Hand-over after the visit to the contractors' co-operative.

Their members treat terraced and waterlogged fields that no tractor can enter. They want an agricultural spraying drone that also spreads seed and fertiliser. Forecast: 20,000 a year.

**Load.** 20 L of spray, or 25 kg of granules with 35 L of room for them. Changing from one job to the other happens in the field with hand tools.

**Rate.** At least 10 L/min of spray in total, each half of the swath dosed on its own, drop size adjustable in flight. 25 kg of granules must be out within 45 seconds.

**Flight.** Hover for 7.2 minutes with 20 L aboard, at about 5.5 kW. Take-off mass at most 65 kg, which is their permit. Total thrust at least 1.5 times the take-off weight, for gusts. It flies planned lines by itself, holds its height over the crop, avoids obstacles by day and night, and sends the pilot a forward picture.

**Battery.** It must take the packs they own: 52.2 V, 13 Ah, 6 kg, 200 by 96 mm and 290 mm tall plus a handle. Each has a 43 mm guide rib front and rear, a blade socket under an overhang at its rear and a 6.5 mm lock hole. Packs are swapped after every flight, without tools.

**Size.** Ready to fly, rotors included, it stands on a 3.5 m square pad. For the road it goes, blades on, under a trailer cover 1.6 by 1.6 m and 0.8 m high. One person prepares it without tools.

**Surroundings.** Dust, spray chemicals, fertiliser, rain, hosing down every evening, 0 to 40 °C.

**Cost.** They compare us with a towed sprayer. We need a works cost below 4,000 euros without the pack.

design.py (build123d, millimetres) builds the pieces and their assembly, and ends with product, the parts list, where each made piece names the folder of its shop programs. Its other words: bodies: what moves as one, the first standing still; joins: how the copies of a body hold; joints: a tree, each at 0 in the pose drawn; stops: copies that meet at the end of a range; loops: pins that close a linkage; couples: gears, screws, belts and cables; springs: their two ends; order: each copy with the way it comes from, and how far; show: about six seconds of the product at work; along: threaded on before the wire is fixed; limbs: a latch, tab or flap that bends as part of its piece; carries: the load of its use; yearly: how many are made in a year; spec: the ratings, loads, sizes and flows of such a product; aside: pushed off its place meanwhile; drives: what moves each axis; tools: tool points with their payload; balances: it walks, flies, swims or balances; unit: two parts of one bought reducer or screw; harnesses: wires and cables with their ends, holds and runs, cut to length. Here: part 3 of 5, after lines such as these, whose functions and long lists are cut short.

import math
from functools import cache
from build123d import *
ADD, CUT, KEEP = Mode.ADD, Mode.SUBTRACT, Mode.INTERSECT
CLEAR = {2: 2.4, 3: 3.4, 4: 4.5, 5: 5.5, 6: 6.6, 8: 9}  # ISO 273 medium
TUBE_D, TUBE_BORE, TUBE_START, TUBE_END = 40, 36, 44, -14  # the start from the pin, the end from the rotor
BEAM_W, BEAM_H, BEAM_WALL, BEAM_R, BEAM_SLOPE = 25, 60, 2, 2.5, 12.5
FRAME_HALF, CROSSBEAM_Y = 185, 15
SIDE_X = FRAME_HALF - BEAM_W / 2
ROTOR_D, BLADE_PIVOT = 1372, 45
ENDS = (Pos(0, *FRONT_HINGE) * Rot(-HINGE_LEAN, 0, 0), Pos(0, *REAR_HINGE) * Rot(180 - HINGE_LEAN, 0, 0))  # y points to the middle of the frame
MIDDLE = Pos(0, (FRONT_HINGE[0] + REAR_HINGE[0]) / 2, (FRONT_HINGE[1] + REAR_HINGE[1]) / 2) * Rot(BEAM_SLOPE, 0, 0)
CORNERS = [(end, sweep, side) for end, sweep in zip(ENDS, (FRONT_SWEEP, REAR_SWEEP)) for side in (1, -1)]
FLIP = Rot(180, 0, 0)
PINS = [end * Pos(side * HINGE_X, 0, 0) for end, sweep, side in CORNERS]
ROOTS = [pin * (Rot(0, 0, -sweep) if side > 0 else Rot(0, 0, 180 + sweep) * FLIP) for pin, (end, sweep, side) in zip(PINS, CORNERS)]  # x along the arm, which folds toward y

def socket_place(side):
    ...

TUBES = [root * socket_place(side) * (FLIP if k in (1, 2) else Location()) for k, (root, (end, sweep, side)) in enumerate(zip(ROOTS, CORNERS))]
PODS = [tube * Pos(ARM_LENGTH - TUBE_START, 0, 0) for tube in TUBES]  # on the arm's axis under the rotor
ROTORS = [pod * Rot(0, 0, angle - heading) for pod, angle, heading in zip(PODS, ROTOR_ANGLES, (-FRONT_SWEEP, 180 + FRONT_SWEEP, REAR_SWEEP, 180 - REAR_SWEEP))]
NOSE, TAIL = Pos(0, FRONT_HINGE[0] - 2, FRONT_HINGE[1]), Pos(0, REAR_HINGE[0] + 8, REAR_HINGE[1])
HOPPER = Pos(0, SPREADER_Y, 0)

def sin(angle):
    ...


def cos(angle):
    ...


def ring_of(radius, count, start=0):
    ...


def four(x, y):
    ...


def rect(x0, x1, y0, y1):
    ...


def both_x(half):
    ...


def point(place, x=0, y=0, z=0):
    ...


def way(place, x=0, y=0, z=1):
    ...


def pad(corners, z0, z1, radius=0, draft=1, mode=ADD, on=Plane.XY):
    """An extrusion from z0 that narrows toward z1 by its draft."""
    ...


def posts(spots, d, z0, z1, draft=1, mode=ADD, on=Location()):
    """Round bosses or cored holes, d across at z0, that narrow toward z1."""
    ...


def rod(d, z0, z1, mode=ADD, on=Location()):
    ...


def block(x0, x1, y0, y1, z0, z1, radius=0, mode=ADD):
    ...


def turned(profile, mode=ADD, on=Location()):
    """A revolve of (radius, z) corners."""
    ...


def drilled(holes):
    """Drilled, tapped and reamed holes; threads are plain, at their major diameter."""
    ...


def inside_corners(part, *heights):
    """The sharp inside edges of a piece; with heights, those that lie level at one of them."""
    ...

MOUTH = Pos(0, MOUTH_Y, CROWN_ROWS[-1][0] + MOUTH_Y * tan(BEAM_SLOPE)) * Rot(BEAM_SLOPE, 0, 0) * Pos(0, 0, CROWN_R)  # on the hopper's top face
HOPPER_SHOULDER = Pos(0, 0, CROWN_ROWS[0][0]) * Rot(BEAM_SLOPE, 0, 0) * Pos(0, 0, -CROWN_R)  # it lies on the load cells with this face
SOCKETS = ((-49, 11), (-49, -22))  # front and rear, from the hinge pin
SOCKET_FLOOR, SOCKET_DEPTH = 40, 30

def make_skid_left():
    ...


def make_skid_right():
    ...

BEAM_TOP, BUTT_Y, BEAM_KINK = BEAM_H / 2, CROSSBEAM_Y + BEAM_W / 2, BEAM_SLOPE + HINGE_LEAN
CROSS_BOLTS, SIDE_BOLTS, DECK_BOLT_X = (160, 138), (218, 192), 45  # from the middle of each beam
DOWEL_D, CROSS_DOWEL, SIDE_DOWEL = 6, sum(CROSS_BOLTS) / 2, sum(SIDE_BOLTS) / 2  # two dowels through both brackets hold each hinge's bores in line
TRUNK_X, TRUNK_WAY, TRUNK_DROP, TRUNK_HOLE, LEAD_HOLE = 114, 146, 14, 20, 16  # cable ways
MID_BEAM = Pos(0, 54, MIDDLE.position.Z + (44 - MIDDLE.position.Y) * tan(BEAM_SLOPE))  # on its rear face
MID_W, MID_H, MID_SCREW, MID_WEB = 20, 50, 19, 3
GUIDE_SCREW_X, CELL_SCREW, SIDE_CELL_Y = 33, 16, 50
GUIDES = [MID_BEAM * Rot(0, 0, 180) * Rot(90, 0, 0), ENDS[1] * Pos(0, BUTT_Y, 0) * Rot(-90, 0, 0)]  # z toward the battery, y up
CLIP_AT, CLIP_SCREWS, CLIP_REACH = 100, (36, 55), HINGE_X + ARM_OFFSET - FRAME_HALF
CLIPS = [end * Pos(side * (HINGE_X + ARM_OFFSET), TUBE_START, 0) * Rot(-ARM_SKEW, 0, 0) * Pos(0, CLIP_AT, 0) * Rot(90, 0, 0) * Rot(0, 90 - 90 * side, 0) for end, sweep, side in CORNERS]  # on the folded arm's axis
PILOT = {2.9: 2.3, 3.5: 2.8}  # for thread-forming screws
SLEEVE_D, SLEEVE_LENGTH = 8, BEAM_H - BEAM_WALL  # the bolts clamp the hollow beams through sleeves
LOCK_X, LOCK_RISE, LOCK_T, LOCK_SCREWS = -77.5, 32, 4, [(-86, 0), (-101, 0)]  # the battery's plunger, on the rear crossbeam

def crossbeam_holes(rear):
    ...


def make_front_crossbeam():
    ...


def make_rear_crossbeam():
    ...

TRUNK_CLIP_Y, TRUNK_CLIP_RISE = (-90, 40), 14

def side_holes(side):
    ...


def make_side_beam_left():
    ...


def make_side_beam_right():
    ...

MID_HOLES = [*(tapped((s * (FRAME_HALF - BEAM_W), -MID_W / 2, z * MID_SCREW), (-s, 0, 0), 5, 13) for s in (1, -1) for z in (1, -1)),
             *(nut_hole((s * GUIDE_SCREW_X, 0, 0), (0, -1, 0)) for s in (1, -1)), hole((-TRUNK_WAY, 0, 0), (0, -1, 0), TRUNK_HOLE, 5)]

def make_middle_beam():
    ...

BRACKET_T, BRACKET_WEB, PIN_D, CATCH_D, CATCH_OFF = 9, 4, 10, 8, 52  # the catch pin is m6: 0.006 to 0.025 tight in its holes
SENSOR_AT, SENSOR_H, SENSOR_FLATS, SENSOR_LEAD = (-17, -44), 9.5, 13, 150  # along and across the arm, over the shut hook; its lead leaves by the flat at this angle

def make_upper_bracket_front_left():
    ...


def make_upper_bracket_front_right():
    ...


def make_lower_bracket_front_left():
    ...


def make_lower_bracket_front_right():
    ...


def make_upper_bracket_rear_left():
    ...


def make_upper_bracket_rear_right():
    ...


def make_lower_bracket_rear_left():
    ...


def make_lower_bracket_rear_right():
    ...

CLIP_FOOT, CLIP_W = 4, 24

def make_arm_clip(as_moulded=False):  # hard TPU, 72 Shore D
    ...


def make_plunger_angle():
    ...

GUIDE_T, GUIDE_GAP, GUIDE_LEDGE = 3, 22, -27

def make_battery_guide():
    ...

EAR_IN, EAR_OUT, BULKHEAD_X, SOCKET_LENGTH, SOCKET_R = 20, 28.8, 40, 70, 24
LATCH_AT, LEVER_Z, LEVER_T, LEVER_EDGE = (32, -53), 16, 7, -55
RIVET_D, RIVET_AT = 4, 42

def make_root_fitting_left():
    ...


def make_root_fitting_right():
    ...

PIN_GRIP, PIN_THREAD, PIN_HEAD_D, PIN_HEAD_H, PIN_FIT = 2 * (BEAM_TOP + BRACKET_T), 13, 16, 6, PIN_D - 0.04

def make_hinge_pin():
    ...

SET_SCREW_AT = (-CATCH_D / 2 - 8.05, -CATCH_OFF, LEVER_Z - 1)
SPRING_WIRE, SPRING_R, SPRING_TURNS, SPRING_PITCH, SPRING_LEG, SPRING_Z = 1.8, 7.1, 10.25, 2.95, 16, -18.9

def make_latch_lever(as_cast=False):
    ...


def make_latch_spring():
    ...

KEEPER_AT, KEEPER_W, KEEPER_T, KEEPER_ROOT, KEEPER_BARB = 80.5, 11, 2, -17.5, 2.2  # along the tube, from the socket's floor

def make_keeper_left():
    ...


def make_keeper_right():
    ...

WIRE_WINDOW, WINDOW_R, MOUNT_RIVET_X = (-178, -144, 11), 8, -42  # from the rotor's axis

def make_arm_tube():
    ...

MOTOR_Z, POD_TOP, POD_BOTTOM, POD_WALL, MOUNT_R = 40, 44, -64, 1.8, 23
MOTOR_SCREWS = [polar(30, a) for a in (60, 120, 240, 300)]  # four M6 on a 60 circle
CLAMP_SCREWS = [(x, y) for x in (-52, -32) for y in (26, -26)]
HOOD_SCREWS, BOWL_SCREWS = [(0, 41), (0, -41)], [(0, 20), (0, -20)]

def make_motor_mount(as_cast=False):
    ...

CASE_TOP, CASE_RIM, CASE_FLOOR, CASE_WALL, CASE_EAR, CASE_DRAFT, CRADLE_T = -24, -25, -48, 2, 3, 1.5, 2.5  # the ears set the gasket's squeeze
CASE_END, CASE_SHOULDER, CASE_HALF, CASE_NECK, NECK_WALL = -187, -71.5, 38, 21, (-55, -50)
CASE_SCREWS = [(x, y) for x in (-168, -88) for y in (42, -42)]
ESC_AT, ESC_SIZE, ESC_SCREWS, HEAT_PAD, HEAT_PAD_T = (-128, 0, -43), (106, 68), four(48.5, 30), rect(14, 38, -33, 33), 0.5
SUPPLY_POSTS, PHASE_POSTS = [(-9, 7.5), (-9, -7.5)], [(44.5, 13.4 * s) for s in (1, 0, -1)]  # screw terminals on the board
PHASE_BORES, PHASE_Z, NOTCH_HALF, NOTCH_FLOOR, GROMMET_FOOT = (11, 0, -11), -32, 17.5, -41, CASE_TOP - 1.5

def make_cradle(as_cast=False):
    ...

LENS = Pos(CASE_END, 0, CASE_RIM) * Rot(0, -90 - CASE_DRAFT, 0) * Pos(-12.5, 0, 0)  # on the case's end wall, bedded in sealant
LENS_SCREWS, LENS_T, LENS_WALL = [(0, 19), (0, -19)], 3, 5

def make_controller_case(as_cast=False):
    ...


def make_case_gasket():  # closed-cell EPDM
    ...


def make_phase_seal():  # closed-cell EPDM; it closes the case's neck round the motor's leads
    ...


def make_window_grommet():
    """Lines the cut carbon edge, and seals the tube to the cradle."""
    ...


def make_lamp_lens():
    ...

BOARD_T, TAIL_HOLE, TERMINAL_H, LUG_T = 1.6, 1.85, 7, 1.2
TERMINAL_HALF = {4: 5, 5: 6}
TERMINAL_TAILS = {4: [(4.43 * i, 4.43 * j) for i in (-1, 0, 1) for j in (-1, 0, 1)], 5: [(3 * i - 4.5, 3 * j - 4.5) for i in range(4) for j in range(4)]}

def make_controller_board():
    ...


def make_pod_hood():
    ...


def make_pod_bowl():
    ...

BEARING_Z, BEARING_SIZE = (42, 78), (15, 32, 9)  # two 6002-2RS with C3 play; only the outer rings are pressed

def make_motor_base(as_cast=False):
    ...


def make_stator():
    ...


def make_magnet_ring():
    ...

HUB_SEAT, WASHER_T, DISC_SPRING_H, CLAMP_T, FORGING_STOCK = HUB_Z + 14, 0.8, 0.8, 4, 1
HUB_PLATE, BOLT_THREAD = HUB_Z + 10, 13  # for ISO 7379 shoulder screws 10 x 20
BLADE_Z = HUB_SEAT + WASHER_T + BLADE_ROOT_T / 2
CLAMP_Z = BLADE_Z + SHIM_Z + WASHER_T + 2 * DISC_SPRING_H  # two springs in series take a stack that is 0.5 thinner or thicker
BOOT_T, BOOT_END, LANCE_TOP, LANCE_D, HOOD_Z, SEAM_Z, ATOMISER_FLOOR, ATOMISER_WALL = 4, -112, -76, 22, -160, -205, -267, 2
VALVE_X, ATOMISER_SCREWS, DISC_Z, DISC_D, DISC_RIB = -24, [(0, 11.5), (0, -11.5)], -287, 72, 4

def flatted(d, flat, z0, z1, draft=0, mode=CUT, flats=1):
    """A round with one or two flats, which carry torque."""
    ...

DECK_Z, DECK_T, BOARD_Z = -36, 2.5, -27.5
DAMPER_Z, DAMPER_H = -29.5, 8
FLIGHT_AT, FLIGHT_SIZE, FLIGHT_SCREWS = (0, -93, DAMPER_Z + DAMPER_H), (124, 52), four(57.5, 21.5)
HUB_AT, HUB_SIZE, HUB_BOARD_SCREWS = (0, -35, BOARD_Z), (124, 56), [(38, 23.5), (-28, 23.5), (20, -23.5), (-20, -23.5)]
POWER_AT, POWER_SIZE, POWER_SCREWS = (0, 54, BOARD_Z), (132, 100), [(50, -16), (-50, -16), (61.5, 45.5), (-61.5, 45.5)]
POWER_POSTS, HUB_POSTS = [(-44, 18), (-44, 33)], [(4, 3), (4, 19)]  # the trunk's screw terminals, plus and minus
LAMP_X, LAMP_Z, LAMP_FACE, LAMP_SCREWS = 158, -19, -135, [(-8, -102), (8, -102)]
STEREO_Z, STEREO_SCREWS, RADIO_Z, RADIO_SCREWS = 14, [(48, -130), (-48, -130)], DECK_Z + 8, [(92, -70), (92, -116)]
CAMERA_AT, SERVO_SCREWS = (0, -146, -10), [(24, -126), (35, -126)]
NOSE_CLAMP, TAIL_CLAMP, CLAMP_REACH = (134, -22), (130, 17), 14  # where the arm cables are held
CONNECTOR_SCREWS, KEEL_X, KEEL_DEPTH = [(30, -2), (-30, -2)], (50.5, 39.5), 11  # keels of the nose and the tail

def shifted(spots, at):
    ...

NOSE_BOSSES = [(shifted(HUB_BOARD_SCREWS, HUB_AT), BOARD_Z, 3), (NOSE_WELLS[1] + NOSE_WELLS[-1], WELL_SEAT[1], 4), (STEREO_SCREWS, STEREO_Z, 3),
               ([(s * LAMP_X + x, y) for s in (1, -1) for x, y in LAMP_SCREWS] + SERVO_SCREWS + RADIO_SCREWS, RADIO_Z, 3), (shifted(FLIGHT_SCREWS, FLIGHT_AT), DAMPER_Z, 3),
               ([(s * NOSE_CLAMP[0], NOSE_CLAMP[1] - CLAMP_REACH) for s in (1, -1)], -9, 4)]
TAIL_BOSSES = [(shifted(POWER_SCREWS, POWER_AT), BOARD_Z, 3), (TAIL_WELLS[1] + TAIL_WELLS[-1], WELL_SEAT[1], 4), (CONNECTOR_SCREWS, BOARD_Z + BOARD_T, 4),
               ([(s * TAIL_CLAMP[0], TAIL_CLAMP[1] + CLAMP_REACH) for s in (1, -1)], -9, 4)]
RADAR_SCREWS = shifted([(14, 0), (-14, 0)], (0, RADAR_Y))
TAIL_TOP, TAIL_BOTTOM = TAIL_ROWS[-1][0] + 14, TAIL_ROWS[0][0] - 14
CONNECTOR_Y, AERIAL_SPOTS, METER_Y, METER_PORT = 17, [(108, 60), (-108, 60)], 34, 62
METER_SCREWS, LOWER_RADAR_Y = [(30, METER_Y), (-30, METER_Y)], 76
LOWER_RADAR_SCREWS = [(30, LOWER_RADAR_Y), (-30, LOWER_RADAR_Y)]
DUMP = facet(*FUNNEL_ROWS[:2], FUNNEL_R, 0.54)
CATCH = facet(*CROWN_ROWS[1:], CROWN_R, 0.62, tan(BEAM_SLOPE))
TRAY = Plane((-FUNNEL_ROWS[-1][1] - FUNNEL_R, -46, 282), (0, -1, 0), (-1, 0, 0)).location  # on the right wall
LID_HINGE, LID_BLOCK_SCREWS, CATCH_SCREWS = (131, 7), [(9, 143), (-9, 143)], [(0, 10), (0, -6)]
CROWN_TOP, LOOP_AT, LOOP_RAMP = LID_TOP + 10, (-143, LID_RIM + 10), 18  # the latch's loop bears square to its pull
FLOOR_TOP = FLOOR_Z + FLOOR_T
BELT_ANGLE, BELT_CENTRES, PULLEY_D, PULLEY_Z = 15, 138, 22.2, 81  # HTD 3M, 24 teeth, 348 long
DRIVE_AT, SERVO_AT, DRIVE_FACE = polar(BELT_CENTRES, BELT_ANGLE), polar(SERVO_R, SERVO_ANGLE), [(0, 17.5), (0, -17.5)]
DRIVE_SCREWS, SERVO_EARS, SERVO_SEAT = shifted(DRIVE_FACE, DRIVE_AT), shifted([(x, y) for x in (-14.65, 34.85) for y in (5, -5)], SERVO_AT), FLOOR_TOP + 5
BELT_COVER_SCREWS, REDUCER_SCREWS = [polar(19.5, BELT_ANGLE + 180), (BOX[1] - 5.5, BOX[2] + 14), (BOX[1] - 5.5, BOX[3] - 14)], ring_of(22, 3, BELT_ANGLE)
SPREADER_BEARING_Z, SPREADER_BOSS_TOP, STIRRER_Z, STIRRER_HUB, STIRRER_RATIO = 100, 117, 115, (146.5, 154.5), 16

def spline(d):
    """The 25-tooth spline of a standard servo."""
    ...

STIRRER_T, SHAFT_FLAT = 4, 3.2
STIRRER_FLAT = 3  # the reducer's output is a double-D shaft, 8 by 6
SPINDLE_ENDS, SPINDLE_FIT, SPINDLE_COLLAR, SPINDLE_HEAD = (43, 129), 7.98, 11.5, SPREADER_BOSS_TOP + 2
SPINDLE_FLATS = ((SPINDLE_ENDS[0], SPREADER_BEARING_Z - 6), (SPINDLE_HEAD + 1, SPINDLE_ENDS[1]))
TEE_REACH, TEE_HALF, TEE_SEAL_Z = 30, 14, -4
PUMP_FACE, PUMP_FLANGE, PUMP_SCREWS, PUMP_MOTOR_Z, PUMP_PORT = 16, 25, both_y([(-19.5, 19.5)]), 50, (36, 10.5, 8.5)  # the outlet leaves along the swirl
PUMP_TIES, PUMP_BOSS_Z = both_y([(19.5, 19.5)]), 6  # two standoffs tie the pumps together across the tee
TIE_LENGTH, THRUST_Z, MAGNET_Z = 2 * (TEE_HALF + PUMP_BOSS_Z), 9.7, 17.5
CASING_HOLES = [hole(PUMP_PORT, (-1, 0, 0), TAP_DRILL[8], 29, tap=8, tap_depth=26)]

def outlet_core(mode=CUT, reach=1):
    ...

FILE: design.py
@cache
def make_pump_casing(as_moulded=False):
    with BuildPart() as part:
        turned([(0, -10), (7.4, -10), (7.9, -9), (8, 0), (21.6, 0, 2), (22, PUMP_FACE), (0, PUMP_FACE)])
        pad(four(PUMP_FLANGE, PUMP_FLANGE), PUMP_FACE, PUMP_FACE - 3, 5)
        posts(PUMP_SCREWS + PUMP_TIES, 7, PUMP_FACE - 1, PUMP_BOSS_Z)
        pad(rect(11, PUMP_PORT[0], PUMP_PORT[1] - 6, PUMP_PORT[1] + 6), PUMP_FACE, 2.5, 1, 0.7)
        turned([(0, -10), (6.2, -10), (6, 2.5), (19.2, 2.5, 1), (19.5, PUMP_FACE), (0, PUMP_FACE)], CUT)
        pad(four(1, 6.8), 2.5, -4)  # a bridge in the inlet carries the spindle's end and the impeller's thrust
        turned([(0, -3.5), (0.8, -3.5), (3.6, 2.5), (3.45, THRUST_Z), (2.05, THRUST_Z), (2.02, 4.5), (0, 4.5)])
        posts(PUMP_SCREWS, PILOT[2.9] + 0.1, PUMP_FACE, PUMP_BOSS_Z, 0.6, CUT)
        posts(PUMP_TIES, CLEAR[3], PUMP_FACE, PUMP_BOSS_Z, 0.6, CUT)
        outlet_core()
        if not as_moulded:
            drilled(CASING_HOLES)
    return part.part


@cache
def make_pump_cup():
    with BuildPart() as part:
        pad(four(PUMP_FLANGE, PUMP_FLANGE), PUMP_FACE, PUMP_FACE + 3, 5)
        turned([(0, 18), (11.1, 18), (10.8, 35, 2.3), (4, 35, 0.8), (3.9, 38.5), (0, 38.5)])
        turned([(17.6, PUMP_FACE - 2), (19.2, PUMP_FACE - 2), (19.3, PUMP_FACE), (17.5, PUMP_FACE)])  # pilot
        fillet(inside_corners(part, PUMP_FACE, PUMP_FACE + 3).sort_by(SortBy.RADIUS)[:2], 0.8)
        turned([(0, PUMP_FACE), (9.6, PUMP_FACE), (9.3, 33.4, 0.8), (4, 33.4, 0.8), (3.9, 30), (1.98, 30), (1.98, 37), (0, 37)], CUT)
        turned([(19.9, PUMP_FACE), (22, PUMP_FACE), (22, PUMP_FACE + 1.15, 0.4), (19.9, PUMP_FACE + 1.15, 0.4)], CUT)  # groove for an O-ring 40 x 1.5
        posts(PUMP_SCREWS + PUMP_TIES, 3.2, PUMP_FACE, PUMP_FACE + 3, 0, CUT)
    return part.part


@cache
def make_impeller_magnet():
    with BuildPart() as part:
        flatted(9, 3.5, 11, MAGNET_Z, mode=ADD)
        rod(17, MAGNET_Z, 29.7)
        rod(4.08, 11, 29.7, CUT)
    return part.part


@cache
def make_impeller():
    with BuildPart() as part:
        posts([(0, 0)], 34, 11, 13)
        posts([(0, 0)], 17.2, 13, MAGNET_Z)
        for k in range(6):
            pad(rect(6, 16.6, -0.8, 0.8), 11, 3.3, on=Rot(0, 0, 60 * k))
        posts(ring_of(10.5, 3, 30), 2, 11, 13, 0, CUT)  # they ease the thrust
        flatted(9, 3.5, 11, MAGNET_Z)
    return part.part


@cache
def make_pump_housing():
    with BuildPart() as part:
        pad(four(PUMP_FLANGE, PUMP_FLANGE), PUMP_FACE + 3, PUMP_FACE + 6, 5)
        turned([(0, PUMP_FACE + 4), (20, PUMP_FACE + 4), (19.4, PUMP_MOTOR_Z, 1.5), (0, PUMP_MOTOR_Z)])
        posts([(0, 0)], 35.4, PUMP_FACE + 3, PUMP_MOTOR_Z - 2, 1, CUT)
        fillet(inside_corners(part), 1.2)
        posts(ATOMISER_SCREWS, CLEAR[3], PUMP_MOTOR_Z - 2, PUMP_MOTOR_Z, 0, CUT)
        rod(10, PUMP_MOTOR_Z - 2, PUMP_MOTOR_Z, CUT)
        posts(PUMP_SCREWS + PUMP_TIES, 3.2, PUMP_FACE + 3, PUMP_FACE + 6, 0, CUT)
    return part.part


# ---------------------------------------------------------------- standard parts
CAP_HEAD = {3: (5.5, 2.5), 4: (7, 3), 5: (8.5, 4), 6: (10, 5)}  # ISO 4762: head, key
BUTTON_HEAD = {3: (5.7, 1.65, 2), 4: (7.6, 2.2, 2.5)}  # ISO 7380: head, height, key
PAN_HEAD = {2.9: (5.5, 2.4), 3.5: (6.6, 2.9)}
LOCK_NUT = {5: (8, 4.7, 6.2), 8: (13, 6.8, 9.2), 10: (16, 8.4, 11.4)}  # ISO 7040: flats, hexagon, height


def hexagon(flats, z0, z1, mode=ADD):
    pad(ring_of(flats / 2 / cos(30), 6), z0, z1, 0, 0, mode)


@cache
def make_cap_screw(d, length):
    head, key = CAP_HEAD[d]
    with BuildPart() as part:
        turned([(0, d), (head / 2 - d / 10, d), (head / 2, 0.9 * d), (head / 2, 0), (d / 2, 0), (d / 2, 0.12 * d - length), (0.38 * d, -length), (0, -length)])
        hexagon(key, d, 0.45 * d, CUT)
    return part.part


@cache
def make_button_screw(d, length):
    head, high, key = BUTTON_HEAD[d]
    with BuildPart() as part:
        turned([(0, high), (0.6 * d, high), (head / 2, 0.2 * high), (head / 2, 0), (d / 2, 0), (d / 2, 0.12 * d - length), (0.38 * d, -length), (0, -length)])
        hexagon(key, high, 0.3, CUT)
    return part.part


@cache
def make_tapping_screw(d, length):
    head, high = PAN_HEAD[d]
    with BuildPart() as part:
        turned([(0, high), (0.36 * head, high), (head / 2, 0.6 * high), (head / 2, 0), (d / 2, 0), (d / 2, 0.8 * d - length), (0.1 * d, -length), (0, -length)])
        for turn in (0, 90):
            pad(four(0.4 * d, 0.1 * d), high, 0.3 * high, 0, 0, CUT, Rot(0, 0, turn))
    return part.part


@cache
def make_thumb_screw():
    with BuildPart() as part:
        turned([(0, 9.5), (8, 9.5, 0.4), (8, 6, 0.4), (4, 6, 0.5), (4, 0), (2, 0), (2, -11.5), (1.5, -12), (0, -12)])
        posts(ring_of(8.2, 24), 1.2, 6, 9.5, 0, CUT)
    return part.part


@cache
def make_lock_nut(d):
    flats, body, high = LOCK_NUT[d]
    with BuildPart() as part:
        hexagon(flats, 0, body)
        posts([(0, 0)], 0.94 * flats, body, high, 15)
        rod(d, 0, high, CUT)
    return part.part


@cache
def make_thin_nut(d):
    with BuildPart() as part:
        hexagon({8: 13, 10: 16, 12: 18}[d], 0, d / 2)
        rod(d, 0, d / 2, CUT)
    return part.part


@cache
def make_rivet_nut(grip):
    back = -grip - 0.05
    with BuildPart() as part:
        turned([(2, -0.2), (3.8, -0.2), (3, -1), (3, back), (4.2, back), (4.2, back - 1), (3, back - 1.6), (3, -13), (0, -13), (0, -12), (2, -12)])
    return part.part


@cache
def make_grommet(opening, bore, panel):  # its cone is pushed through from outside
    r, rim = opening / 2, opening / 2 + 2.5
    with BuildPart() as part:
        turned([(bore / 2, 2, 0.8), (rim, 2, 1.5), (rim, 0), (r, 0), (r, -panel), (r + 0.9, -panel), (r - 0.6, -panel - 2), (bore / 2, -panel - 2, 0.6)])
    return part.part


PLUNGER_THREAD, PLUNGER_TRAVEL = 17, 5


@cache
def make_plunger_body():
    with BuildPart() as part:
        hexagon(13, 0, 6)
        rod(10, -PLUNGER_THREAD, 0)
        rod(5.06, -PLUNGER_THREAD, 6, CUT)
    return part.part


@cache
def make_plunger_pin():
    tip = -PLUNGER_THREAD - PLUNGER_TRAVEL
    with BuildPart() as part:
        turned([(0, tip), (2.5, tip, 0.4), (2.5, 6.3), (6.5, 6.3), (6.5, 13, 6), (11, 19.5, 4), (8, 25.5, 5), (0, 26.3)])
    return part.part


@cache
def make_set_screw(d, length):
    with BuildPart() as part:
        turned([(0, 0), (d / 2, 0), (d / 2, 0.12 * d - length), (0.38 * d, -length), (0, -length)])
        hexagon(d / 2, 0, -3, CUT)
    return part.part


@cache
def make_standoff():
    with BuildPart() as part:
        hexagon(5.5, 0, TIE_LENGTH)
        rod(3, 0, 8, CUT)
        rod(3, TIE_LENGTH - 8, TIE_LENGTH, CUT)
    return part.part


@cache
def make_disc_spring():  # as fitted: it is 1.15 high when free
    with BuildPart() as part:
        turned([(5.1, DISC_SPRING_H - 0.5), (10, 0), (10, 0.5), (5.1, DISC_SPRING_H)])
    return part.part


@cache
def make_boot_sleeve():
    with BuildPart() as part:
        turned([(2.15, 0), (4.5, 0), (4.5, 0.8), (3.25, 0.8), (3.25, BOOT_T), (2.15, BOOT_T)])
    return part.part


@cache
def make_dome_nut():
    with BuildPart() as part:
        hexagon(8, 0, 4)
        turned([(0, 4), (3.8, 4), (3.8, 10, 3.7), (0, 10)])
        rod(5, 0, 7, CUT)
    return part.part


@cache
def make_ring(bore, outside, high):
    with BuildPart() as part:
        rod(outside, 0, high)
        rod(bore, 0, high, CUT)
    return part.part


PLUG_T, OUTER_PLUG_T, HOSE_BORE_Z, LEAD_BORE_Z = 12, 3, 6, -7  # a plug on each side of the wire window shuts the tube


@cache
def make_cable_plug():  # foam
    return make_ring(11, TUBE_BORE, PLUG_T)


@cache
def make_aerial_plug():
    return make_ring(1.8, TUBE_BORE, OUTER_PLUG_T)


@cache
def make_hose_plug():
    with BuildPart() as part:
        rod(TUBE_BORE, 0, OUTER_PLUG_T)
        for z, d in ((HOSE_BORE_Z, 8), (LEAD_BORE_Z, 3.2)):
            posts([(-z, 0)], d, 0, OUTER_PLUG_T, 0, CUT)
    return part.part


@cache
def make_dowel(d, length):
    with BuildPart() as part:
        rod(d, 0, length)
        chamfer(part.edges().filter_by(GeomType.CIRCLE), d / 10)
    return part.part


@cache
def make_o_ring(bore, cord):
    with BuildPart() as part:
        Torus((bore + cord) / 2, cord / 2)
    return part.part


BLIND_RIVET_D = 4  # body diameter
BLIND_RIVET_GRIP = 6.2  # stack that it is set in
BLIND_RIVET_HEAD = 8.4  # head diameter
BLIND_RIVET_RIM = 0.59  # thickness of the head's rim, over the sheet
BLIND_RIVET_CROWN = 1.7  # height of the head over the sheet
BLIND_RIVET_SINK = 0.0  # depth of the 120 degree countersink, 0 for a dome head
BLIND_RIVET_BULB = 5.8  # diameter of the set blind end

BLIND_RIVET_MANDREL = 2.45  # mandrel diameter


@cache
def make_blind_rivet_body():
    bore, back = BLIND_RIVET_MANDREL / 2, -BLIND_RIVET_GRIP
    with BuildPart() as body:
        with BuildSketch(Plane.XZ):
            with BuildLine():
                Polyline((BLIND_RIVET_HEAD / 2, BLIND_RIVET_RIM), (BLIND_RIVET_HEAD / 2, 0), (BLIND_RIVET_D / 2, -BLIND_RIVET_SINK), (BLIND_RIVET_D / 2, back))
                Spline((BLIND_RIVET_D / 2, back), (BLIND_RIVET_BULB / 2, back - 0.4 * BLIND_RIVET_D), (0.54 * BLIND_RIVET_D, back - BLIND_RIVET_D), tangents=((1, 0), (-0.2, -1)))  # swollen by the mandrel
                Polyline((0.54 * BLIND_RIVET_D, back - BLIND_RIVET_D), (bore, back - BLIND_RIVET_D), (bore, BLIND_RIVET_CROWN))
                ThreePointArc((bore, BLIND_RIVET_CROWN), (0.32 * BLIND_RIVET_HEAD, BLIND_RIVET_RIM + 0.72 * (BLIND_RIVET_CROWN - BLIND_RIVET_RIM)), (BLIND_RIVET_HEAD / 2, BLIND_RIVET_RIM))
            make_face()
        revolve(axis=Axis.Z)
    return body.part


@cache
def make_blind_rivet_mandrel():
    top, tail = 0.3 * BLIND_RIVET_CROWN, -BLIND_RIVET_GRIP - BLIND_RIVET_D
    with BuildPart() as mandrel:
        with Locations((0, 0, (top + tail) / 2)):
            Cylinder(BLIND_RIVET_MANDREL / 2, top - tail)  # broken off inside the head
        with Locations((0, 0, tail - 0.2 * BLIND_RIVET_D)):
            Cylinder(0.46 * BLIND_RIVET_D, 0.4 * BLIND_RIVET_D)
        fillet(mandrel.edges().group_by(Axis.Z)[0], 0.25 * BLIND_RIVET_D)
    return mandrel.part


@cache
def make_flanged_bush():
    with BuildPart() as part:
        turned([(5, 1), (9, 1), (9, 0), (6, 0), (6, -8.2), (5.6, -9), (5, -9)])
    return part.part


SHOULDER = CLAMP_Z + CLAMP_T - HUB_SEAT


@cache
def make_shoulder_screw():
    with BuildPart() as part:
        turned([(0, SHOULDER + 7), (7.2, SHOULDER + 7), (8, SHOULDER + 6.2), (8, SHOULDER), (5, SHOULDER), (5, 0), (4, 0), (4, 0.8 - BOLT_THREAD), (3.2, -BOLT_THREAD), (0, -BOLT_THREAD)])
        hexagon(5, SHOULDER + 7, SHOULDER + 3, CUT)
    return part.part


BAND, CLIP_BORES = 1.5, (10, 13.5, 15)  # nose, tail, trunk


@cache
def make_p_clip(bore):
    with BuildPart() as part:
        block(-5, 5, -5, CLAMP_REACH, 0, BAND)
        posts([(CLAMP_REACH, bore / 2 + BAND)], bore + 2 * BAND - 0.1, -5, 5, 0, on=Plane.YZ)
        posts([(CLAMP_REACH, bore / 2 + BAND)], bore, -5, 5, 0, CUT, Plane.YZ)
        rod(CLEAR[4], 0, BAND, CUT)
    return part.part


@cache
def make_gland():
    with BuildPart() as part:
        hexagon(15, 0, 3.5)
        turned([(0, -8), (6, -8), (6, 5.5), (8.3, 5.5), (8.3, 17), (6, 22), (0, 22)])
        rod(6.2, -8, 22, CUT)
    return part.part


@cache
def make_pulley():
    r = PULLEY_D / 2
    with BuildPart() as part:
        turned([(0, 0), (r + 2.5, 0), (r + 2.5, 1), (r, 1), (r, 11), (r + 2.5, 11), (r + 2.5, 12), (8, 12), (8, 16), (0, 16)])
        flatted(SPINDLE_FIT, SHAFT_FLAT + 0.02, 0, 16)
        rod(SPINDLE_FIT, 11.5, 16, CUT)
    return part.part


@cache
def make_belt():
    with BuildPart() as part:
        with BuildSketch(), Locations((BELT_CENTRES / 2, 0)):
            SlotCenterToCenter(BELT_CENTRES, PULLEY_D + 2.6)
            SlotCenterToCenter(BELT_CENTRES, PULLEY_D, mode=CUT)
        extrude(amount=9)
    return part.part


# ---------------------------------------------------------------- bought units
BATTERY_HALF, BATTERY_Y, BATTERY_Z, CONTACT_Z = 100, (69, 165), (262, 552), TAIL_TOP + 4
BLADE_XS, GUIDE_PINS, CONNECTOR_FOOT = [5.5 * (k - 4.5) for k in range(10)], [(35, 0), (-35, 0)], BOARD_Z + BOARD_T + 5
CONTACT_GAP = 1.5  # the pack stands on the ledges of both guides, clear of its connector
BLADE_TAILS = (-5.1, -1.7, 1.7, 5.1)  # four blades for plus, two for data and four for minus, each soldered by four tails


@cache
def make_battery():
    (front, back), (low, top), seat = BATTERY_Y, BATTERY_Z, TAIL.position.Z + CONTACT_Z + CONTACT_GAP
    middle, socket = (front + back) / 2, TAIL.position.Y + CONNECTOR_Y
    with BuildPart() as rear_rib:
        block(0.4 - GUIDE_GAP, GUIDE_GAP - 0.4, back, back + 11, 410, 480)
        split(bisect_by=Plane(point(GUIDES[1], 0, GUIDE_LEDGE, GUIDE_T), z_dir=way(GUIDES[1], 0, cos(1), sin(1))))
        chamfer(rear_rib.faces().sort_by(Axis.Z)[0].edges().sort_by(SortBy.LENGTH)[:2], 1.5)
    with BuildPart() as part:
        block(-BATTERY_HALF, BATTERY_HALF, front, back, low, top, 14)
        fillet(part.edges().filter_by(Plane.XY), 6)
        block(0.4 - GUIDE_GAP, GUIDE_GAP - 0.4, front - 11.5, front, MID_BEAM.position.Z + GUIDE_LEDGE, 470)
        chamfer(part.edges(Select.LAST).filter_by(Axis.Y), 1.5)
        add(rear_rib.part)
        block(-60, 60, back - 10, socket + 16, seat, top - 10, 8)
        with Locations(*[(x, socket, seat + 6) for x in BLADE_XS]):
            Box(1.2, 11, 12, mode=CUT)
        posts(shifted(GUIDE_PINS, (0, socket)), 5.4, seat, seat + 18, 0, CUT)
        pad(both_x([(72, top - 2, 0), (60, top + 38, 14)]), -middle - 10, 10 - middle, 0, 0, on=Plane.XZ)  # handle
        pad(both_x([(56, top, 0), (49, top + 25, 8)]), -middle - 10, 10 - middle, 0, 0, CUT, Plane.XZ)
        rod(6.5, -PLUNGER_THREAD, -PLUNGER_THREAD - 7, CUT, PLUNGER)
        posts([(0, back + 40)], 16, top - 10, top - 8, 0)  # power button
        with Locations(*[(s * BATTERY_HALF, middle, z) for s in (1, -1) for z in range(low + 24, low + 120, 16)]):
            Box(5, 56, 6, mode=CUT)  # cooling slots
    return part.part


@cache
def make_battery_connector():
    with BuildPart() as part:
        block(-40, 40, -11, 11, BOARD_Z + BOARD_T, CONTACT_Z, 4)
        block(-36, 36, -24, 0, BOARD_Z + BOARD_T, CONNECTOR_FOOT, 4)
        posts(shifted(CONNECTOR_SCREWS, (0, -CONNECTOR_Y)), CLEAR[4], BOARD_Z, CONNECTOR_FOOT, 0, CUT)
        with Locations(*[(x, 0, CONTACT_Z + 6) for x in BLADE_XS]):
            Box(1.2, 10, 12)
        posts(GUIDE_PINS, 5, CONTACT_Z, CONTACT_Z + 17, 2)
        posts([(x, y) for x in BLADE_XS for y in BLADE_TAILS], TAIL_HOLE - 0.25, BOARD_Z - 1, BOARD_Z + BOARD_T, 0)
    return part.part


CELL_T, CELL_REACH, CELL_PAD, CELL_NOSES = 9, 24, 10, (31.5, 31.5, 36.5)
CELLS = [MIDDLE * Pos(s * SIDE_X, SIDE_CELL_Y, BEAM_TOP) * Rot(0, 0, 90 + 90 * s) for s in (1, -1)] + [ENDS[0] * Pos(0, CROSSBEAM_Y, BEAM_TOP) * Rot(0, 0, 90)]


@cache
def make_load_cell(k):  # its nose keeps the hopper in place
    with BuildPart() as part:
        block(CELL_REACH - CELL_PAD / 2, CELL_REACH + CELL_PAD / 2, -20, 20, 5, 40, 4)
        split(bisect_by=Plane(CELLS[k].inverse() * HOPPER * HOPPER_SHOULDER), keep=Keep.BOTTOM)
        block(-12, CELL_NOSES[k], -23, 23, 0, CELL_T, 4)
        posts([(0, CELL_SCREW), (0, -CELL_SCREW)], CLEAR[4], 0, CELL_T, 0, CUT)
    return part.part


@cache
def make_lock_sensor():
    with BuildPart() as part:
        hexagon(SENSOR_FLATS, 0, SENSOR_H)
        rod(4, -5, 0)
    return part.part


@cache
def make_headlight():
    foot = RADIO_Z - LAMP_Z
    with BuildPart() as part:
        pad(four(15, 37), -24, 0, 7, 0, on=Plane.XZ)
        block(-12.5, 12.5, 23, 38, foot, foot + 3, 2)
        posts([(0, 20), (0, -20)], 27, 0, -3, 0, CUT, Plane.XZ)
        posts([(x, y - LAMP_FACE) for x, y in LAMP_SCREWS], CLEAR[3], foot, foot + 3, 0, CUT)
    return part.part


@cache
def make_headlight_lens():
    with BuildPart() as part:
        turned([(0, -3), (13.5, -3), (13.5, 0), (8, 4, 8), (0, 4)])
    return part.part


@cache
def make_stereo_unit():
    with BuildPart() as part:
        pad(rect(-67.5, 67.5, STEREO_Z, STEREO_Z + 22), 138, 162, 6, 0, on=Plane.XZ)
        eyes = [(s * 54, STEREO_Z + 11) for s in (1, -1)]
        posts(eyes, 17, 162, 165, 10, on=Plane.XZ)
        posts(eyes, 12, 165, 162, 30, CUT, Plane.XZ)
        for x, y in STEREO_SCREWS:
            block(x - 5, x + 5, -140, y + 5, STEREO_Z, STEREO_Z + 3, 1.5)
        posts(STEREO_SCREWS, CLEAR[3], STEREO_Z, STEREO_Z + 3, 0, CUT)
    return part.part


@cache
def make_camera():
    with BuildPart() as part:
        rod(28, -15, 15, on=Plane.YZ)
        fillet(part.edges().filter_by(GeomType.CIRCLE), 3)
        rod(16, 0, 19, on=Plane.XZ)
        posts([(0, 0)], 12, 19, 16, 30, CUT, Plane.XZ)
        rod(4.8, 10, 15, CUT, Plane.YZ)
    return part.part


@cache
def make_tilt_servo():
    x, y, z = CAMERA_AT
    with BuildPart() as part:
        block(18, 41, y - 6, y + 15, RADIO_Z, z + 7, 1.5)
        block(19.5, 39.5, y + 13, SERVO_SCREWS[0][1] + 4, RADIO_Z, RADIO_Z + 3, 1.5)
        posts([(y, z)], 4.9, 18, 24, 0, CUT, Plane.YZ)
        posts(SERVO_SCREWS, CLEAR[3], RADIO_Z, RADIO_Z + 3, 0, CUT)
    return part.part


@cache
def make_radio():
    (x, back), (_, front) = RADIO_SCREWS
    with BuildPart() as part:
        block(x - 15, x + 15, front + 5, back - 5, RADIO_Z, RADIO_Z + 14, 2)
        block(x - 5, x + 5, front - 4, back + 4, RADIO_Z, RADIO_Z + 3, 3)
        posts([(x + 7, back - 12), (x - 7, back - 12)], 6.3, RADIO_Z + 14, RADIO_Z + 20, 0)  # SMA sockets
        posts(RADIO_SCREWS, CLEAR[3], RADIO_Z, RADIO_Z + 3, 0, CUT)
    return part.part


@cache
def make_radar():
    with BuildPart() as part:
        turned([(0, 0), (24, 0), (24, 22), (21, 24), (21, 78, 4), (0, 78)])
        posts([(x, 0) for x, y in RADAR_SCREWS], 3, 0, 8, 0, CUT)
    return part.part


@cache
def make_lower_radar():
    with BuildPart() as part:
        pad(rect(-45, 45, -13, 17), 0, -20, 7, 6)
        posts([(x, 0) for x, y in LOWER_RADAR_SCREWS], 3, 0, -8, 0, CUT)
    return part.part


METER_H, METER_INLET = 28, (40, -24, -18)


@cache
def make_flow_meter():
    with BuildPart() as part:
        block(-76, 76, -12, 12, 0, -METER_H, 6)
        for d, mode in ((6, ADD), (4.5, CUT)):
            for s in (1, -1):
                posts([(s * METER_PORT, 0)], d, METER_INLET[2] - 3, 10, 0, mode)
                posts([(s * METER_INLET[0], METER_INLET[2])], d, -3, -METER_INLET[1], 0, mode, Plane.XZ)
        for s in (1, -1):
            block(s * (METER_INLET[0] - 4), s * (METER_PORT + 4), -4, 4, METER_INLET[2] - 4, METER_INLET[2] + 4, mode=CUT)
        posts([(x, 0) for x, y in METER_SCREWS], 3, 0, -8, 0, CUT)
    return part.part


@cache
def make_satellite_aerial():
    with BuildPart() as part:
        turned([(0, -11), (6, -11), (6, 0), (17, 0), (17, 22), (13, 28), (12.5, 64, 3), (0, 64)])
    return part.part


@cache
def make_rod_aerial():
    with BuildPart() as part:
        pad(four(14, 26), POD_BOTTOM, POD_BOTTOM - BOOT_T, 12, 0)
        turned([(0, POD_BOTTOM - 1), (8, POD_BOTTOM - 1), (4.5, POD_BOTTOM - 14), (3.5, -150, 3), (0, -150)])
        posts(BOWL_SCREWS, CLEAR[4], POD_BOTTOM, POD_BOTTOM - BOOT_T, 0, CUT)
    return part.part


@cache
def make_small_motor(d, length):
    """A brushless motor with its driver inside."""
    with BuildPart() as part:
        turned([(2.55, 0), (d / 2, 0), (d / 2, length, 2), (0, length), (0, length - 4), (2.55, length - 4)])
        posts(ATOMISER_SCREWS, 3, 0, 7, 0, CUT)
    return part.part


ATOMISER_SEAT, ATOMISER_MOTOR, PUMP_MOTOR, VALVE_H = ATOMISER_FLOOR + ATOMISER_WALL, (28, 36), (35, 26), 40


@cache
def make_atomiser_rotor():
    with BuildPart() as part:
        rod(5, DISC_Z - 5.5, ATOMISER_SEAT + ATOMISER_MOTOR[1] - 4.1)
        rod(8, DISC_Z + 10, ATOMISER_SEAT - 0.1)
        block(2, 4, -3, 3, DISC_Z - 5.5, DISC_Z + 10, mode=CUT)
    return part.part


@cache
def make_pump_rotor():
    with BuildPart() as part:
        rod(5, -10, PUMP_MOTOR[1] - 4.1)
        rod(8, -1.5, -0.1)
    return part.part


@cache
def make_drive_magnet():
    with BuildPart() as part:
        turned([(11.7, 20), (16, 20), (16, 44), (2.485, 44), (2.485, 40), (11.7, 40)])
    return part.part


@cache
def make_valve():
    with BuildPart() as part:
        turned([(2.25, -6.5), (4, -6.5), (4, 0), (8, 0), (8, VALVE_H, 2), (3, VALVE_H), (3, VALVE_H + 10), (2.25, VALVE_H + 10)])
    return part.part


@cache
def make_hose_barb():
    with BuildPart() as part:
        hexagon(11, 0, 4)
        turned([(0, -16.5), (4, -16.5), (4, 4), (3, 4), (3, 14), (0, 14)])
        rod(4.8, -16.5, 14, CUT)
    return part.part


@cache
def make_tee():
    with BuildPart() as part:
        turned([(0, -14), (10, -14), (10, 0), (16, 0), (16, 4), (11, 4), (11, TEE_REACH), (0, TEE_REACH)])
        posts([(0, TEE_REACH)], 26, -TEE_HALF, TEE_HALF, 0, on=Plane.YZ)
        posts([(0, TEE_REACH)], 16.2, -TEE_HALF, TEE_HALF, 0, CUT, Plane.YZ)
        for x in (TEE_HALF + TEE_SEAL_Z, -TEE_HALF - TEE_SEAL_Z):
            posts([(0, TEE_REACH)], 19.1, x - 1.3, x + 1.3, 0, CUT, Plane.YZ)
        rod(14, -14, TEE_REACH, CUT)
    return part.part


@cache
def make_strainer():
    with BuildPart() as part:
        hexagon(27, 0, 9)
        rod(25, 9, 48)
        posts([(0, 36)], 21, 0, -74, 0, on=Plane.XZ)
        rod(20, 0, 46, CUT)
        posts([(0, 36)], 17, 0, -72.5, 0, CUT, Plane.XZ)
        with Locations(*[(x, 74, 36) for x in range(-6, 7, 3)]):
            Box(1.5, 10, 24, mode=CUT)
    return part.part


@cache
def make_level_sensor():
    with BuildPart() as part:
        hexagon(17, 0, 5)
        turned([(0, 0), (6, 0), (6, -14), (4, -14), (4, -26, 3), (0, -26)])
    return part.part


CATCH_PIVOT = (-20, 7)


@cache
def make_latch_base():
    with BuildPart() as part:
        block(-12, 12, -25, 17, 0, 2.5, 3)
        block(-12, 12, CATCH_PIVOT[0] - 4, CATCH_PIVOT[0] + 4, 2.5, 11)
        posts([CATCH_PIVOT], 4.1, -12, 12, 0, CUT, Plane.YZ)
        posts(CATCH_SCREWS, CLEAR[4], 0, 3, 0, CUT)
    return part.part


@cache
def make_latch_handle():
    y, z = point(CATCH.inverse() * MOUTH, 0, *LOOP_AT)[1:]
    with BuildPart() as part:
        block(-22, 22, CATCH_PIVOT[0] - 3.5, 27, 3.5, 10.5, 3)
        block(-12.3, 12.3, -30, 18, 3.5, 10.5, mode=CUT)
        posts([CATCH_PIVOT], 4, -13, 13, 0, on=Plane.YZ)
        with BuildLine() as loop:
            FilletPolyline((19, 18, 7), (19, y, z), (-19, y, z), (-19, 18, 7), radius=2.5)
        with BuildSketch(Plane(loop.wire() @ 0, z_dir=loop.wire() % 0)):
            Circle(1.5)
        sweep(path=loop.wire())
    return part.part


@cache
def make_thermal_pad():
    with BuildPart() as part:
        pad(HEAT_PAD, -HEAT_PAD_T, 0, 0, 0)
    return part.part


@cache
def make_terminal(d):
    with BuildPart() as part:
        pad(four(TERMINAL_HALF[d], TERMINAL_HALF[d]), 0, TERMINAL_H, 0, 0)
        with Locations(*[(x, y, -BOARD_T / 2) for x, y in TERMINAL_TAILS[d]]):
            Box(1.1, 1.1, BOARD_T)
        rod(d, 0.5, TERMINAL_H, CUT)
    return part.part


@cache
def make_damper():
    with BuildPart() as part:
        turned([(0, -5), (1.5, -5), (1.5, 0), (4, 0), (4, 1), (3.4, DAMPER_H / 2, 4), (4, DAMPER_H - 1), (4, DAMPER_H), (1.5, DAMPER_H), (1.5, DAMPER_H - 4), (0, DAMPER_H - 4)])
    return part.part


# ---------------------------------------------------------------- where the copies stand
def at(frames, spots=((0, 0),), z=0, turn=Location()):
    return [frame * Pos(x, y, z) * turn for frame in (frames if isinstance(frames, list) else [frames]) for x, y in spots]


ALONG_X, SIDES = Rot(0, 90, 0), (1, -1)
UPRIGHT = [ENDS[0] * Pos(0, CROSSBEAM_Y, 0), ENDS[1] * Pos(0, CROSSBEAM_Y, 0) * FLIP]
BOLT_LINES = [*at(UPRIGHT, [(s * x, 0) for s in SIDES for x in CROSS_BOLTS]), *at(MIDDLE, [(s * SIDE_X, e * y) for e in (-1, 1) for s in SIDES for y in SIDE_BOLTS])]
DOWEL_LINES = [*at(UPRIGHT, [(s * CROSS_DOWEL, 0) for s in SIDES]), *at(MIDDLE, [(s * SIDE_X, e * SIDE_DOWEL) for e in (-1, 1) for s in SIDES])]
SKID_LINES = [pin * Pos(side * SOCKETS[k // 2][0], SOCKETS[k // 2][1], (k // 2 * 2 - 1) * (SOCKET_FLOOR + SOCKET_DEPTH / 2)) * Rot(0, 90 * side, 0) for k, (pin, (end, sweep, side)) in enumerate(zip(PINS, CORNERS))]
SKID_SEAT = 16.4
PLUNGER = UPRIGHT[1] * Pos(LOCK_X, 0, BEAM_TOP + LOCK_RISE) * Rot(0, -90, 0)
BEAMS = {"Side beam left": (MIDDLE * Pos(SIDE_X, 0, 0), side_holes(1)), "Side beam right": (MIDDLE * Pos(-SIDE_X, 0, 0), side_holes(-1)),
         "Front crossbeam": (ENDS[0] * Pos(0, CROSSBEAM_Y, 0), crossbeam_holes(False)), "Rear crossbeam": (ENDS[1] * Pos(0, CROSSBEAM_Y, 0), crossbeam_holes(True))}


def mouths(d, beams=BEAMS):
    """The beam and the place of each hole of a size; z points out of the hole."""
    return [(name, place * Plane(h["at"], z_dir=h["along"]).location * FLIP) for name, (place, holes) in beams.items() for h in holes if h["d"] == d]


def both_walls(seats):
    return [(name, place * far) for name, place in seats for far in (Location(), Pos(0, 0, -BEAM_W) * FLIP)]


WEB = {"Middle beam": (MID_BEAM, MID_HOLES)}
BEAM_FITTINGS = {"Beam nut": mouths(6), "Web nut": mouths(6, WEB), "Beam sleeve": mouths(SLEEVE_D), "Trunk grommet": both_walls(mouths(TRUNK_HOLE)), "Lead grommet": both_walls(mouths(LEAD_HOLE)),
                 "Web grommet": mouths(TRUNK_HOLE, WEB)}


def seats_of(fitting):
    return [place for beam, place in BEAM_FITTINGS[fitting]]


PIN_HEADS = [pin * (FLIP if k > 1 else Location()) * Pos(0, 0, PIN_GRIP / 2) for k, pin in enumerate(PINS)]
BLADES = [rotor * Rot(0, 0, turn) * Pos(BLADE_PIVOT, 0, BLADE_Z) for rotor in ROTORS for turn in (0, 180)]
RIVETS = [place for tube, pod in zip(TUBES, PODS) for place in (*(tube * Pos(RIVET_AT, s * SOCKET_R, 0) * Rot(-90 * s, 0, 0) for s in SIDES), pod * Pos(MOUNT_RIVET_X, 0, MOUNT_R + 1))]
KEEPERS = [root * socket_place(side) * Plane.YZ.offset(KEEPER_AT).location for root, (end, sweep, side) in zip(ROOTS, CORNERS)]
LANCES, CONTROLLERS = PODS[2:], [pod * Pos(*ESC_AT) for pod in PODS]
LAMPS = at(NOSE, [(s * LAMP_X, LAMP_FACE) for s in SIDES], LAMP_Z)
NOSE_CLIPS, TAIL_CLIPS = at(NOSE, *NOSE_BOSSES[-1][:2]), at(TAIL, *TAIL_BOSSES[-1][:2], Rot(0, 0, 180))
TRUNK_CLIPS = [MIDDLE * Plane((BEAM_W / 2 - SIDE_X, y, TRUNK_CLIP_RISE), (0, -1, 0), (1, 0, 0)).location for y in TRUNK_CLIP_Y]
LID, PORT_CAP, LID_CATCH, TANK_TRAY = (HOPPER * place for place in (MOUTH, DUMP, CATCH, TRAY))
CAMERA, PLUG_X, OUTER_PLUG_X = NOSE * Pos(*CAMERA_AT), -236, -116
FLIGHT_BOARD, HUB_BOARD, POWER_BOARD, TANK_BOARD = NOSE * Pos(*FLIGHT_AT), NOSE * Pos(*HUB_AT), TAIL * Pos(*POWER_AT), TANK_TRAY * Pos(0, 0, 8.5)
ARM_TERMINALS, TRUNK_TERMINALS = at(CONTROLLERS, SUPPLY_POSTS + PHASE_POSTS, BOARD_T), at(POWER_BOARD, POWER_POSTS, BOARD_T) + at(HUB_BOARD, HUB_POSTS, BOARD_T)


@cache
def make_gate_servo():
    with BuildPart() as part:
        block(-10.1, 30.3, -10, 10, -7.5, 29.2, 1.5)
        block(-18, 38.2, -9, 9, 0, 2.5, 1.5)
        rod(13, -9.1, -7.5)
        rod(6, -9.1, 0, CUT)
        posts([(x - SERVO_AT[0], y - SERVO_AT[1]) for x, y in SERVO_EARS], 4.4, 0, 2.5, 0, CUT)
    return part.part


@cache
def make_gate_servo_output():
    with BuildPart() as part:
        pad(spline(5.9), 0, 3.5, 0, 0)
        rod(5.94, 3.5, 12.8)
        rod(3, 0, 8, CUT)
    return part.part


@cache
def make_gear_motor():
    with BuildPart() as part:
        turned([(4.05, -2), (12.5, -2), (12.5, 0), (21, 0), (21, 26), (20.5, 26), (20.5, 64, 2), (0, 64), (0, 20), (4.05, 20)])
        posts(DRIVE_FACE, 4, 0, 9, 0, CUT)
    return part.part


@cache
def make_gear_motor_shaft():
    with BuildPart() as part:
        rod(8, PULLEY_Z - FLOOR_TOP, 19.9)
        block(SHAFT_FLAT, 5, -4, 4, PULLEY_Z - FLOOR_TOP, -10, mode=CUT)
    return part.part


@cache
def make_reducer_case():  # its flange shuts the bearings in
    foot, top = SPREADER_BOSS_TOP, STIRRER_HUB[0] - 0.7
    with BuildPart() as part:
        turned([(9.5, foot), (26, foot), (26, foot + 3), (18, foot + 3), (18, top, 1.5), (6.03, top), (6.03, SPINDLE_HEAD + 0.5), (9.5, SPINDLE_HEAD + 0.5)])
        posts(REDUCER_SCREWS, 3.2, foot, foot + 3, 0, CUT)
    return part.part


@cache
def make_reducer_input():
    with BuildPart() as part:
        rod(12, SPINDLE_FLATS[1][0], SPINDLE_ENDS[1] + 3)
        flatted(8, SHAFT_FLAT + 0.02, SPINDLE_HEAD, SPINDLE_ENDS[1] + 1)
    return part.part


@cache
def make_reducer_output():
    seat, top = STIRRER_HUB
    with BuildPart() as part:
        rod(12, SPINDLE_ENDS[1] + 3.1, seat)
        flatted(8, STIRRER_FLAT, seat, top - 0.3, mode=ADD, flats=2)
        rod(4, top - 10, top, CUT)
    return part.part


if __name__ == "__main__":
    assembly = Compound(children=[
        ENDS[0] * Pos(0, CROSSBEAM_Y, 0) * make_front_crossbeam(),  # Front crossbeam-1
        ENDS[1] * Pos(0, CROSSBEAM_Y, 0) * make_rear_crossbeam(),  # Rear crossbeam-1
        MIDDLE * Pos(SIDE_X, 0, 0) * make_side_beam_left(),  # Side beam left-1
        MIDDLE * Pos(-SIDE_X, 0, 0) * make_side_beam_right(),  # Side beam right-1
        MID_BEAM * make_middle_beam(),  # Middle beam-1
        PINS[0] * make_upper_bracket_front_left(),  # Upper bracket front left-1
        PINS[0] * make_lower_bracket_front_left(),  # Lower bracket front left-1
        PINS[1] * make_upper_bracket_front_right(),  # Upper bracket front right-1
        PINS[1] * make_lower_bracket_front_right(),  # Lower bracket front right-1
        PINS[2] * make_upper_bracket_rear_left(),  # Upper bracket rear left-1
        PINS[2] * make_lower_bracket_rear_left(),  # Lower bracket rear left-1
        PINS[3] * make_upper_bracket_rear_right(),  # Upper bracket rear right-1
        PINS[3] * make_lower_bracket_rear_right(),  # Lower bracket rear right-1
        *[place * make_rivet_nut(BEAM_WALL) for place in seats_of("Beam nut")],  # Beam nut
        *[place * make_rivet_nut(MID_WEB) for place in seats_of("Web nut")],  # Web nut
        *[place * make_ring(5.3, SLEEVE_D, SLEEVE_LENGTH) for place in at(seats_of("Beam sleeve"), turn=FLIP)],  # Beam sleeve
        *[place * make_grommet(TRUNK_HOLE, 17, BEAM_WALL) for place in seats_of("Trunk grommet")],  # Trunk grommet
        *[place * make_grommet(LEAD_HOLE, 12, BEAM_WALL) for place in seats_of("Lead grommet")],  # Lead grommet
        *[place * make_grommet(TRUNK_HOLE, 17, MID_WEB) for place in seats_of("Web grommet")],  # Web grommet
        *[place * make_plunger_angle() for place in at(UPRIGHT[1], z=BEAM_TOP)],  # Plunger angle
        *[place * make_button_screw(4, 12) for place in at(UPRIGHT[1], LOCK_SCREWS, BEAM_TOP + LOCK_T)],  # Angle screw
        PLUNGER * make_plunger_body(),  # Plunger body-1
        PLUNGER * make_plunger_pin(),  # Plunger pin-1
        *[place * make_thin_nut(10) for place in at(PLUNGER, z=-LOCK_T, turn=FLIP)],  # Plunger nut
        *[place * make_cap_screw(5, 75) for place in at(BOLT_LINES, z=BEAM_TOP + BRACKET_WEB)],  # Frame bolt
        *[place * make_lock_nut(5) for place in at(BOLT_LINES, z=-BEAM_TOP - BRACKET_WEB, turn=FLIP)],  # Frame nut
        *[place * make_dowel(DOWEL_D, 70) for place in at(DOWEL_LINES, z=-35)],  # Frame dowel
        *[place * make_cap_screw(5, 12) for place in [MID_BEAM * Pos(s * (FRAME_HALF - BEAM_W + BEAM_WALL), -MID_W / 2, z * MID_SCREW) * Rot(0, 90 * s, 0) for s in SIDES for z in SIDES]],  # Middle screw
        *[place * make_dowel(CATCH_D, 80) for place in at(ROOTS, [(0, -CATCH_OFF)], -40)],  # Catch pin
        *[place * make_lock_sensor() for place in at(ROOTS, [SENSOR_AT], BEAM_TOP, FLIP)],  # Lock sensor
        Location() * make_skid_left(),  # Skid left-1
        Location() * make_skid_right(),  # Skid right-1
        *[place * make_cap_screw(5, 40) for place in at(SKID_LINES, z=SKID_SEAT)],  # Skid bolt
        *[place * make_lock_nut(5) for place in at(SKID_LINES, z=-SKID_SEAT, turn=FLIP)],  # Skid nut
        *[place * make_arm_clip() for place in CLIPS],  # Arm clip
        *[place * make_button_screw(4, 12) for place in [clip * Pos(CLIP_FOOT - CLIP_REACH, y, 0) * ALONG_X for clip in CLIPS for y in CLIP_SCREWS]],  # Clip screw
        *[place * make_battery_guide() for place in GUIDES],  # Battery guide
        *[place * make_button_screw(4, 10) for place in at(GUIDES, [(s * GUIDE_SCREW_X, 0) for s in SIDES], GUIDE_T)],  # Guide screw
        *[place * make_load_cell(0) for place in CELLS[:2]],  # Side load cell
        *[place * make_load_cell(2) for place in CELLS[2:]],  # Front load cell
        *[place * make_button_screw(4, 16) for place in at(CELLS, [(0, s * CELL_SCREW) for s in SIDES], CELL_T)],  # Cell screw
        *[place * make_p_clip(CLIP_BORES[2]) for place in TRUNK_CLIPS],  # Trunk clip
        *[place * make_button_screw(4, 10) for place in at(TRUNK_CLIPS, z=BAND)],  # Trunk screw
        *[place * make_root_fitting_left() for place in ROOTS[::2]],  # Root fitting left
        *[place * make_root_fitting_right() for place in ROOTS[1::2]],  # Root fitting right
        *[place * make_flanged_bush() for place in [root * turn * Pos(0, 0, EAR_OUT) for root in ROOTS for turn in (Location(), FLIP)]],  # Hinge bush
        *[place * make_hinge_pin() for place in PIN_HEADS],  # Hinge pin

        *[place * make_ring(8.4, 16, 1.6) for place in at(PIN_HEADS, z=-PIN_GRIP, turn=FLIP)],  # Hinge washer
        *[place * make_lock_nut(8) for place in at(PIN_HEADS, z=-PIN_GRIP - 1.6, turn=FLIP)],  # Hinge nut
        *[place * make_latch_lever() for place in ROOTS],  # Latch lever
        *[place * make_latch_spring() for place in at(ROOTS, [LATCH_AT], SPRING_Z)],  # Latch spring
        *[place * make_dowel(5, 55) for place in at(ROOTS, [LATCH_AT], -27.5)],  # Latch pin
        *[place * make_set_screw(4, 8) for place in [root * Pos(*SET_SCREW_AT) * Rot(0, -90, 0) for root in ROOTS]],  # Latch set screw
        *[place * make_arm_tube() for place in TUBES],  # Arm tube
        *[place * make_keeper_left() for place in KEEPERS[::2]],  # Keeper left
        *[place * make_keeper_right() for place in KEEPERS[1::2]],  # Keeper right
        *[place * make_blind_rivet_body() for place in RIVETS],  # Arm rivet
        *[place * make_blind_rivet_mandrel() for place in RIVETS],  # Rivet mandrel
        *[place * make_cable_plug() for place in at(PODS, [(PLUG_X - PLUG_T / 2, 0)], 0, ALONG_X)],  # Cable plug
        *[place * make_aerial_plug() for place in at(PODS[:2], [(OUTER_PLUG_X - OUTER_PLUG_T / 2, 0)], 0, ALONG_X)],  # Aerial plug
        *[place * make_hose_plug() for place in at(PODS[2:], [(OUTER_PLUG_X - OUTER_PLUG_T / 2, 0)], 0, ALONG_X)],  # Hose plug
        *[place * make_window_grommet() for place in PODS],  # Window grommet
        *[place * make_motor_mount() for place in PODS],  # Motor mount
        *[place * make_cradle() for place in PODS],  # Cradle
        *[place * make_cap_screw(5, 35) for place in at(PODS, CLAMP_SCREWS, CASE_TOP, FLIP)],  # Clamp screw
        *[place * make_controller_case() for place in PODS],  # Controller case
        *[place * make_controller_board() for place in CONTROLLERS],  # Controller board
        *[place * make_thermal_pad() for place in CONTROLLERS],  # Thermal pad
        *[place * make_button_screw(3, 6) for place in at(CONTROLLERS, ESC_SCREWS, BOARD_T)],  # Controller screw
        *[place * make_terminal(4) for place in ARM_TERMINALS],  # Arm terminal
        *[place * make_button_screw(4, 6) for place in at(ARM_TERMINALS, z=TERMINAL_H + LUG_T)],  # Arm terminal screw
        *[place * make_case_gasket() for place in at(PODS, z=CASE_RIM)],  # Case gasket
        *[place * make_phase_seal() for place in at(PODS, [(NECK_WALL[0], 0)], NOTCH_FLOOR, Plane.YZ.location)],  # Phase seal
        *[place * make_button_screw(3, 10) for place in at(PODS, CASE_SCREWS, CASE_RIM - CASE_EAR, FLIP)],  # Case screw
        *[place * make_lamp_lens() for place in [pod * LENS for pod in PODS[:2]]],  # Red lens
        *[place * make_lamp_lens() for place in [pod * LENS for pod in PODS[2:]]],  # Green lens
        *[place * make_button_screw(3, 8) for place in at([pod * LENS for pod in PODS], LENS_SCREWS, LENS_T)],  # Lens screw
        *[place * make_pod_hood() for place in PODS],  # Pod hood
        *[place * make_pod_bowl() for place in PODS],  # Pod bowl
        *[place * make_button_screw(3, 8) for place in at(PODS, HOOD_SCREWS, POD_TOP)],  # Hood screw
        *[place * make_button_screw(4, 16) for place in at(PODS, BOWL_SCREWS, POD_BOTTOM - BOOT_T, FLIP)],  # Bowl screw
        *[place * make_motor_base() for place in PODS],  # Motor base
        *[place * make_cap_screw(6, 50) for place in at(PODS, MOTOR_SCREWS, 0.5, FLIP)],  # Motor screw
        *[place * make_stator() for place in PODS],  # Stator
        *[place * make_magnet_ring() for place in ROTORS],  # Magnet ring
        *[place * make_ring(20.5, 32, 9) for place in [pod * Pos(0, 0, z) for pod in PODS for z in BEARING_Z]],  # Motor bearing outer
        *[place * make_ring(15, 20.4, 9) for place in [pod * Pos(0, 0, z) for pod in PODS for z in BEARING_Z]],  # Motor bearing inner
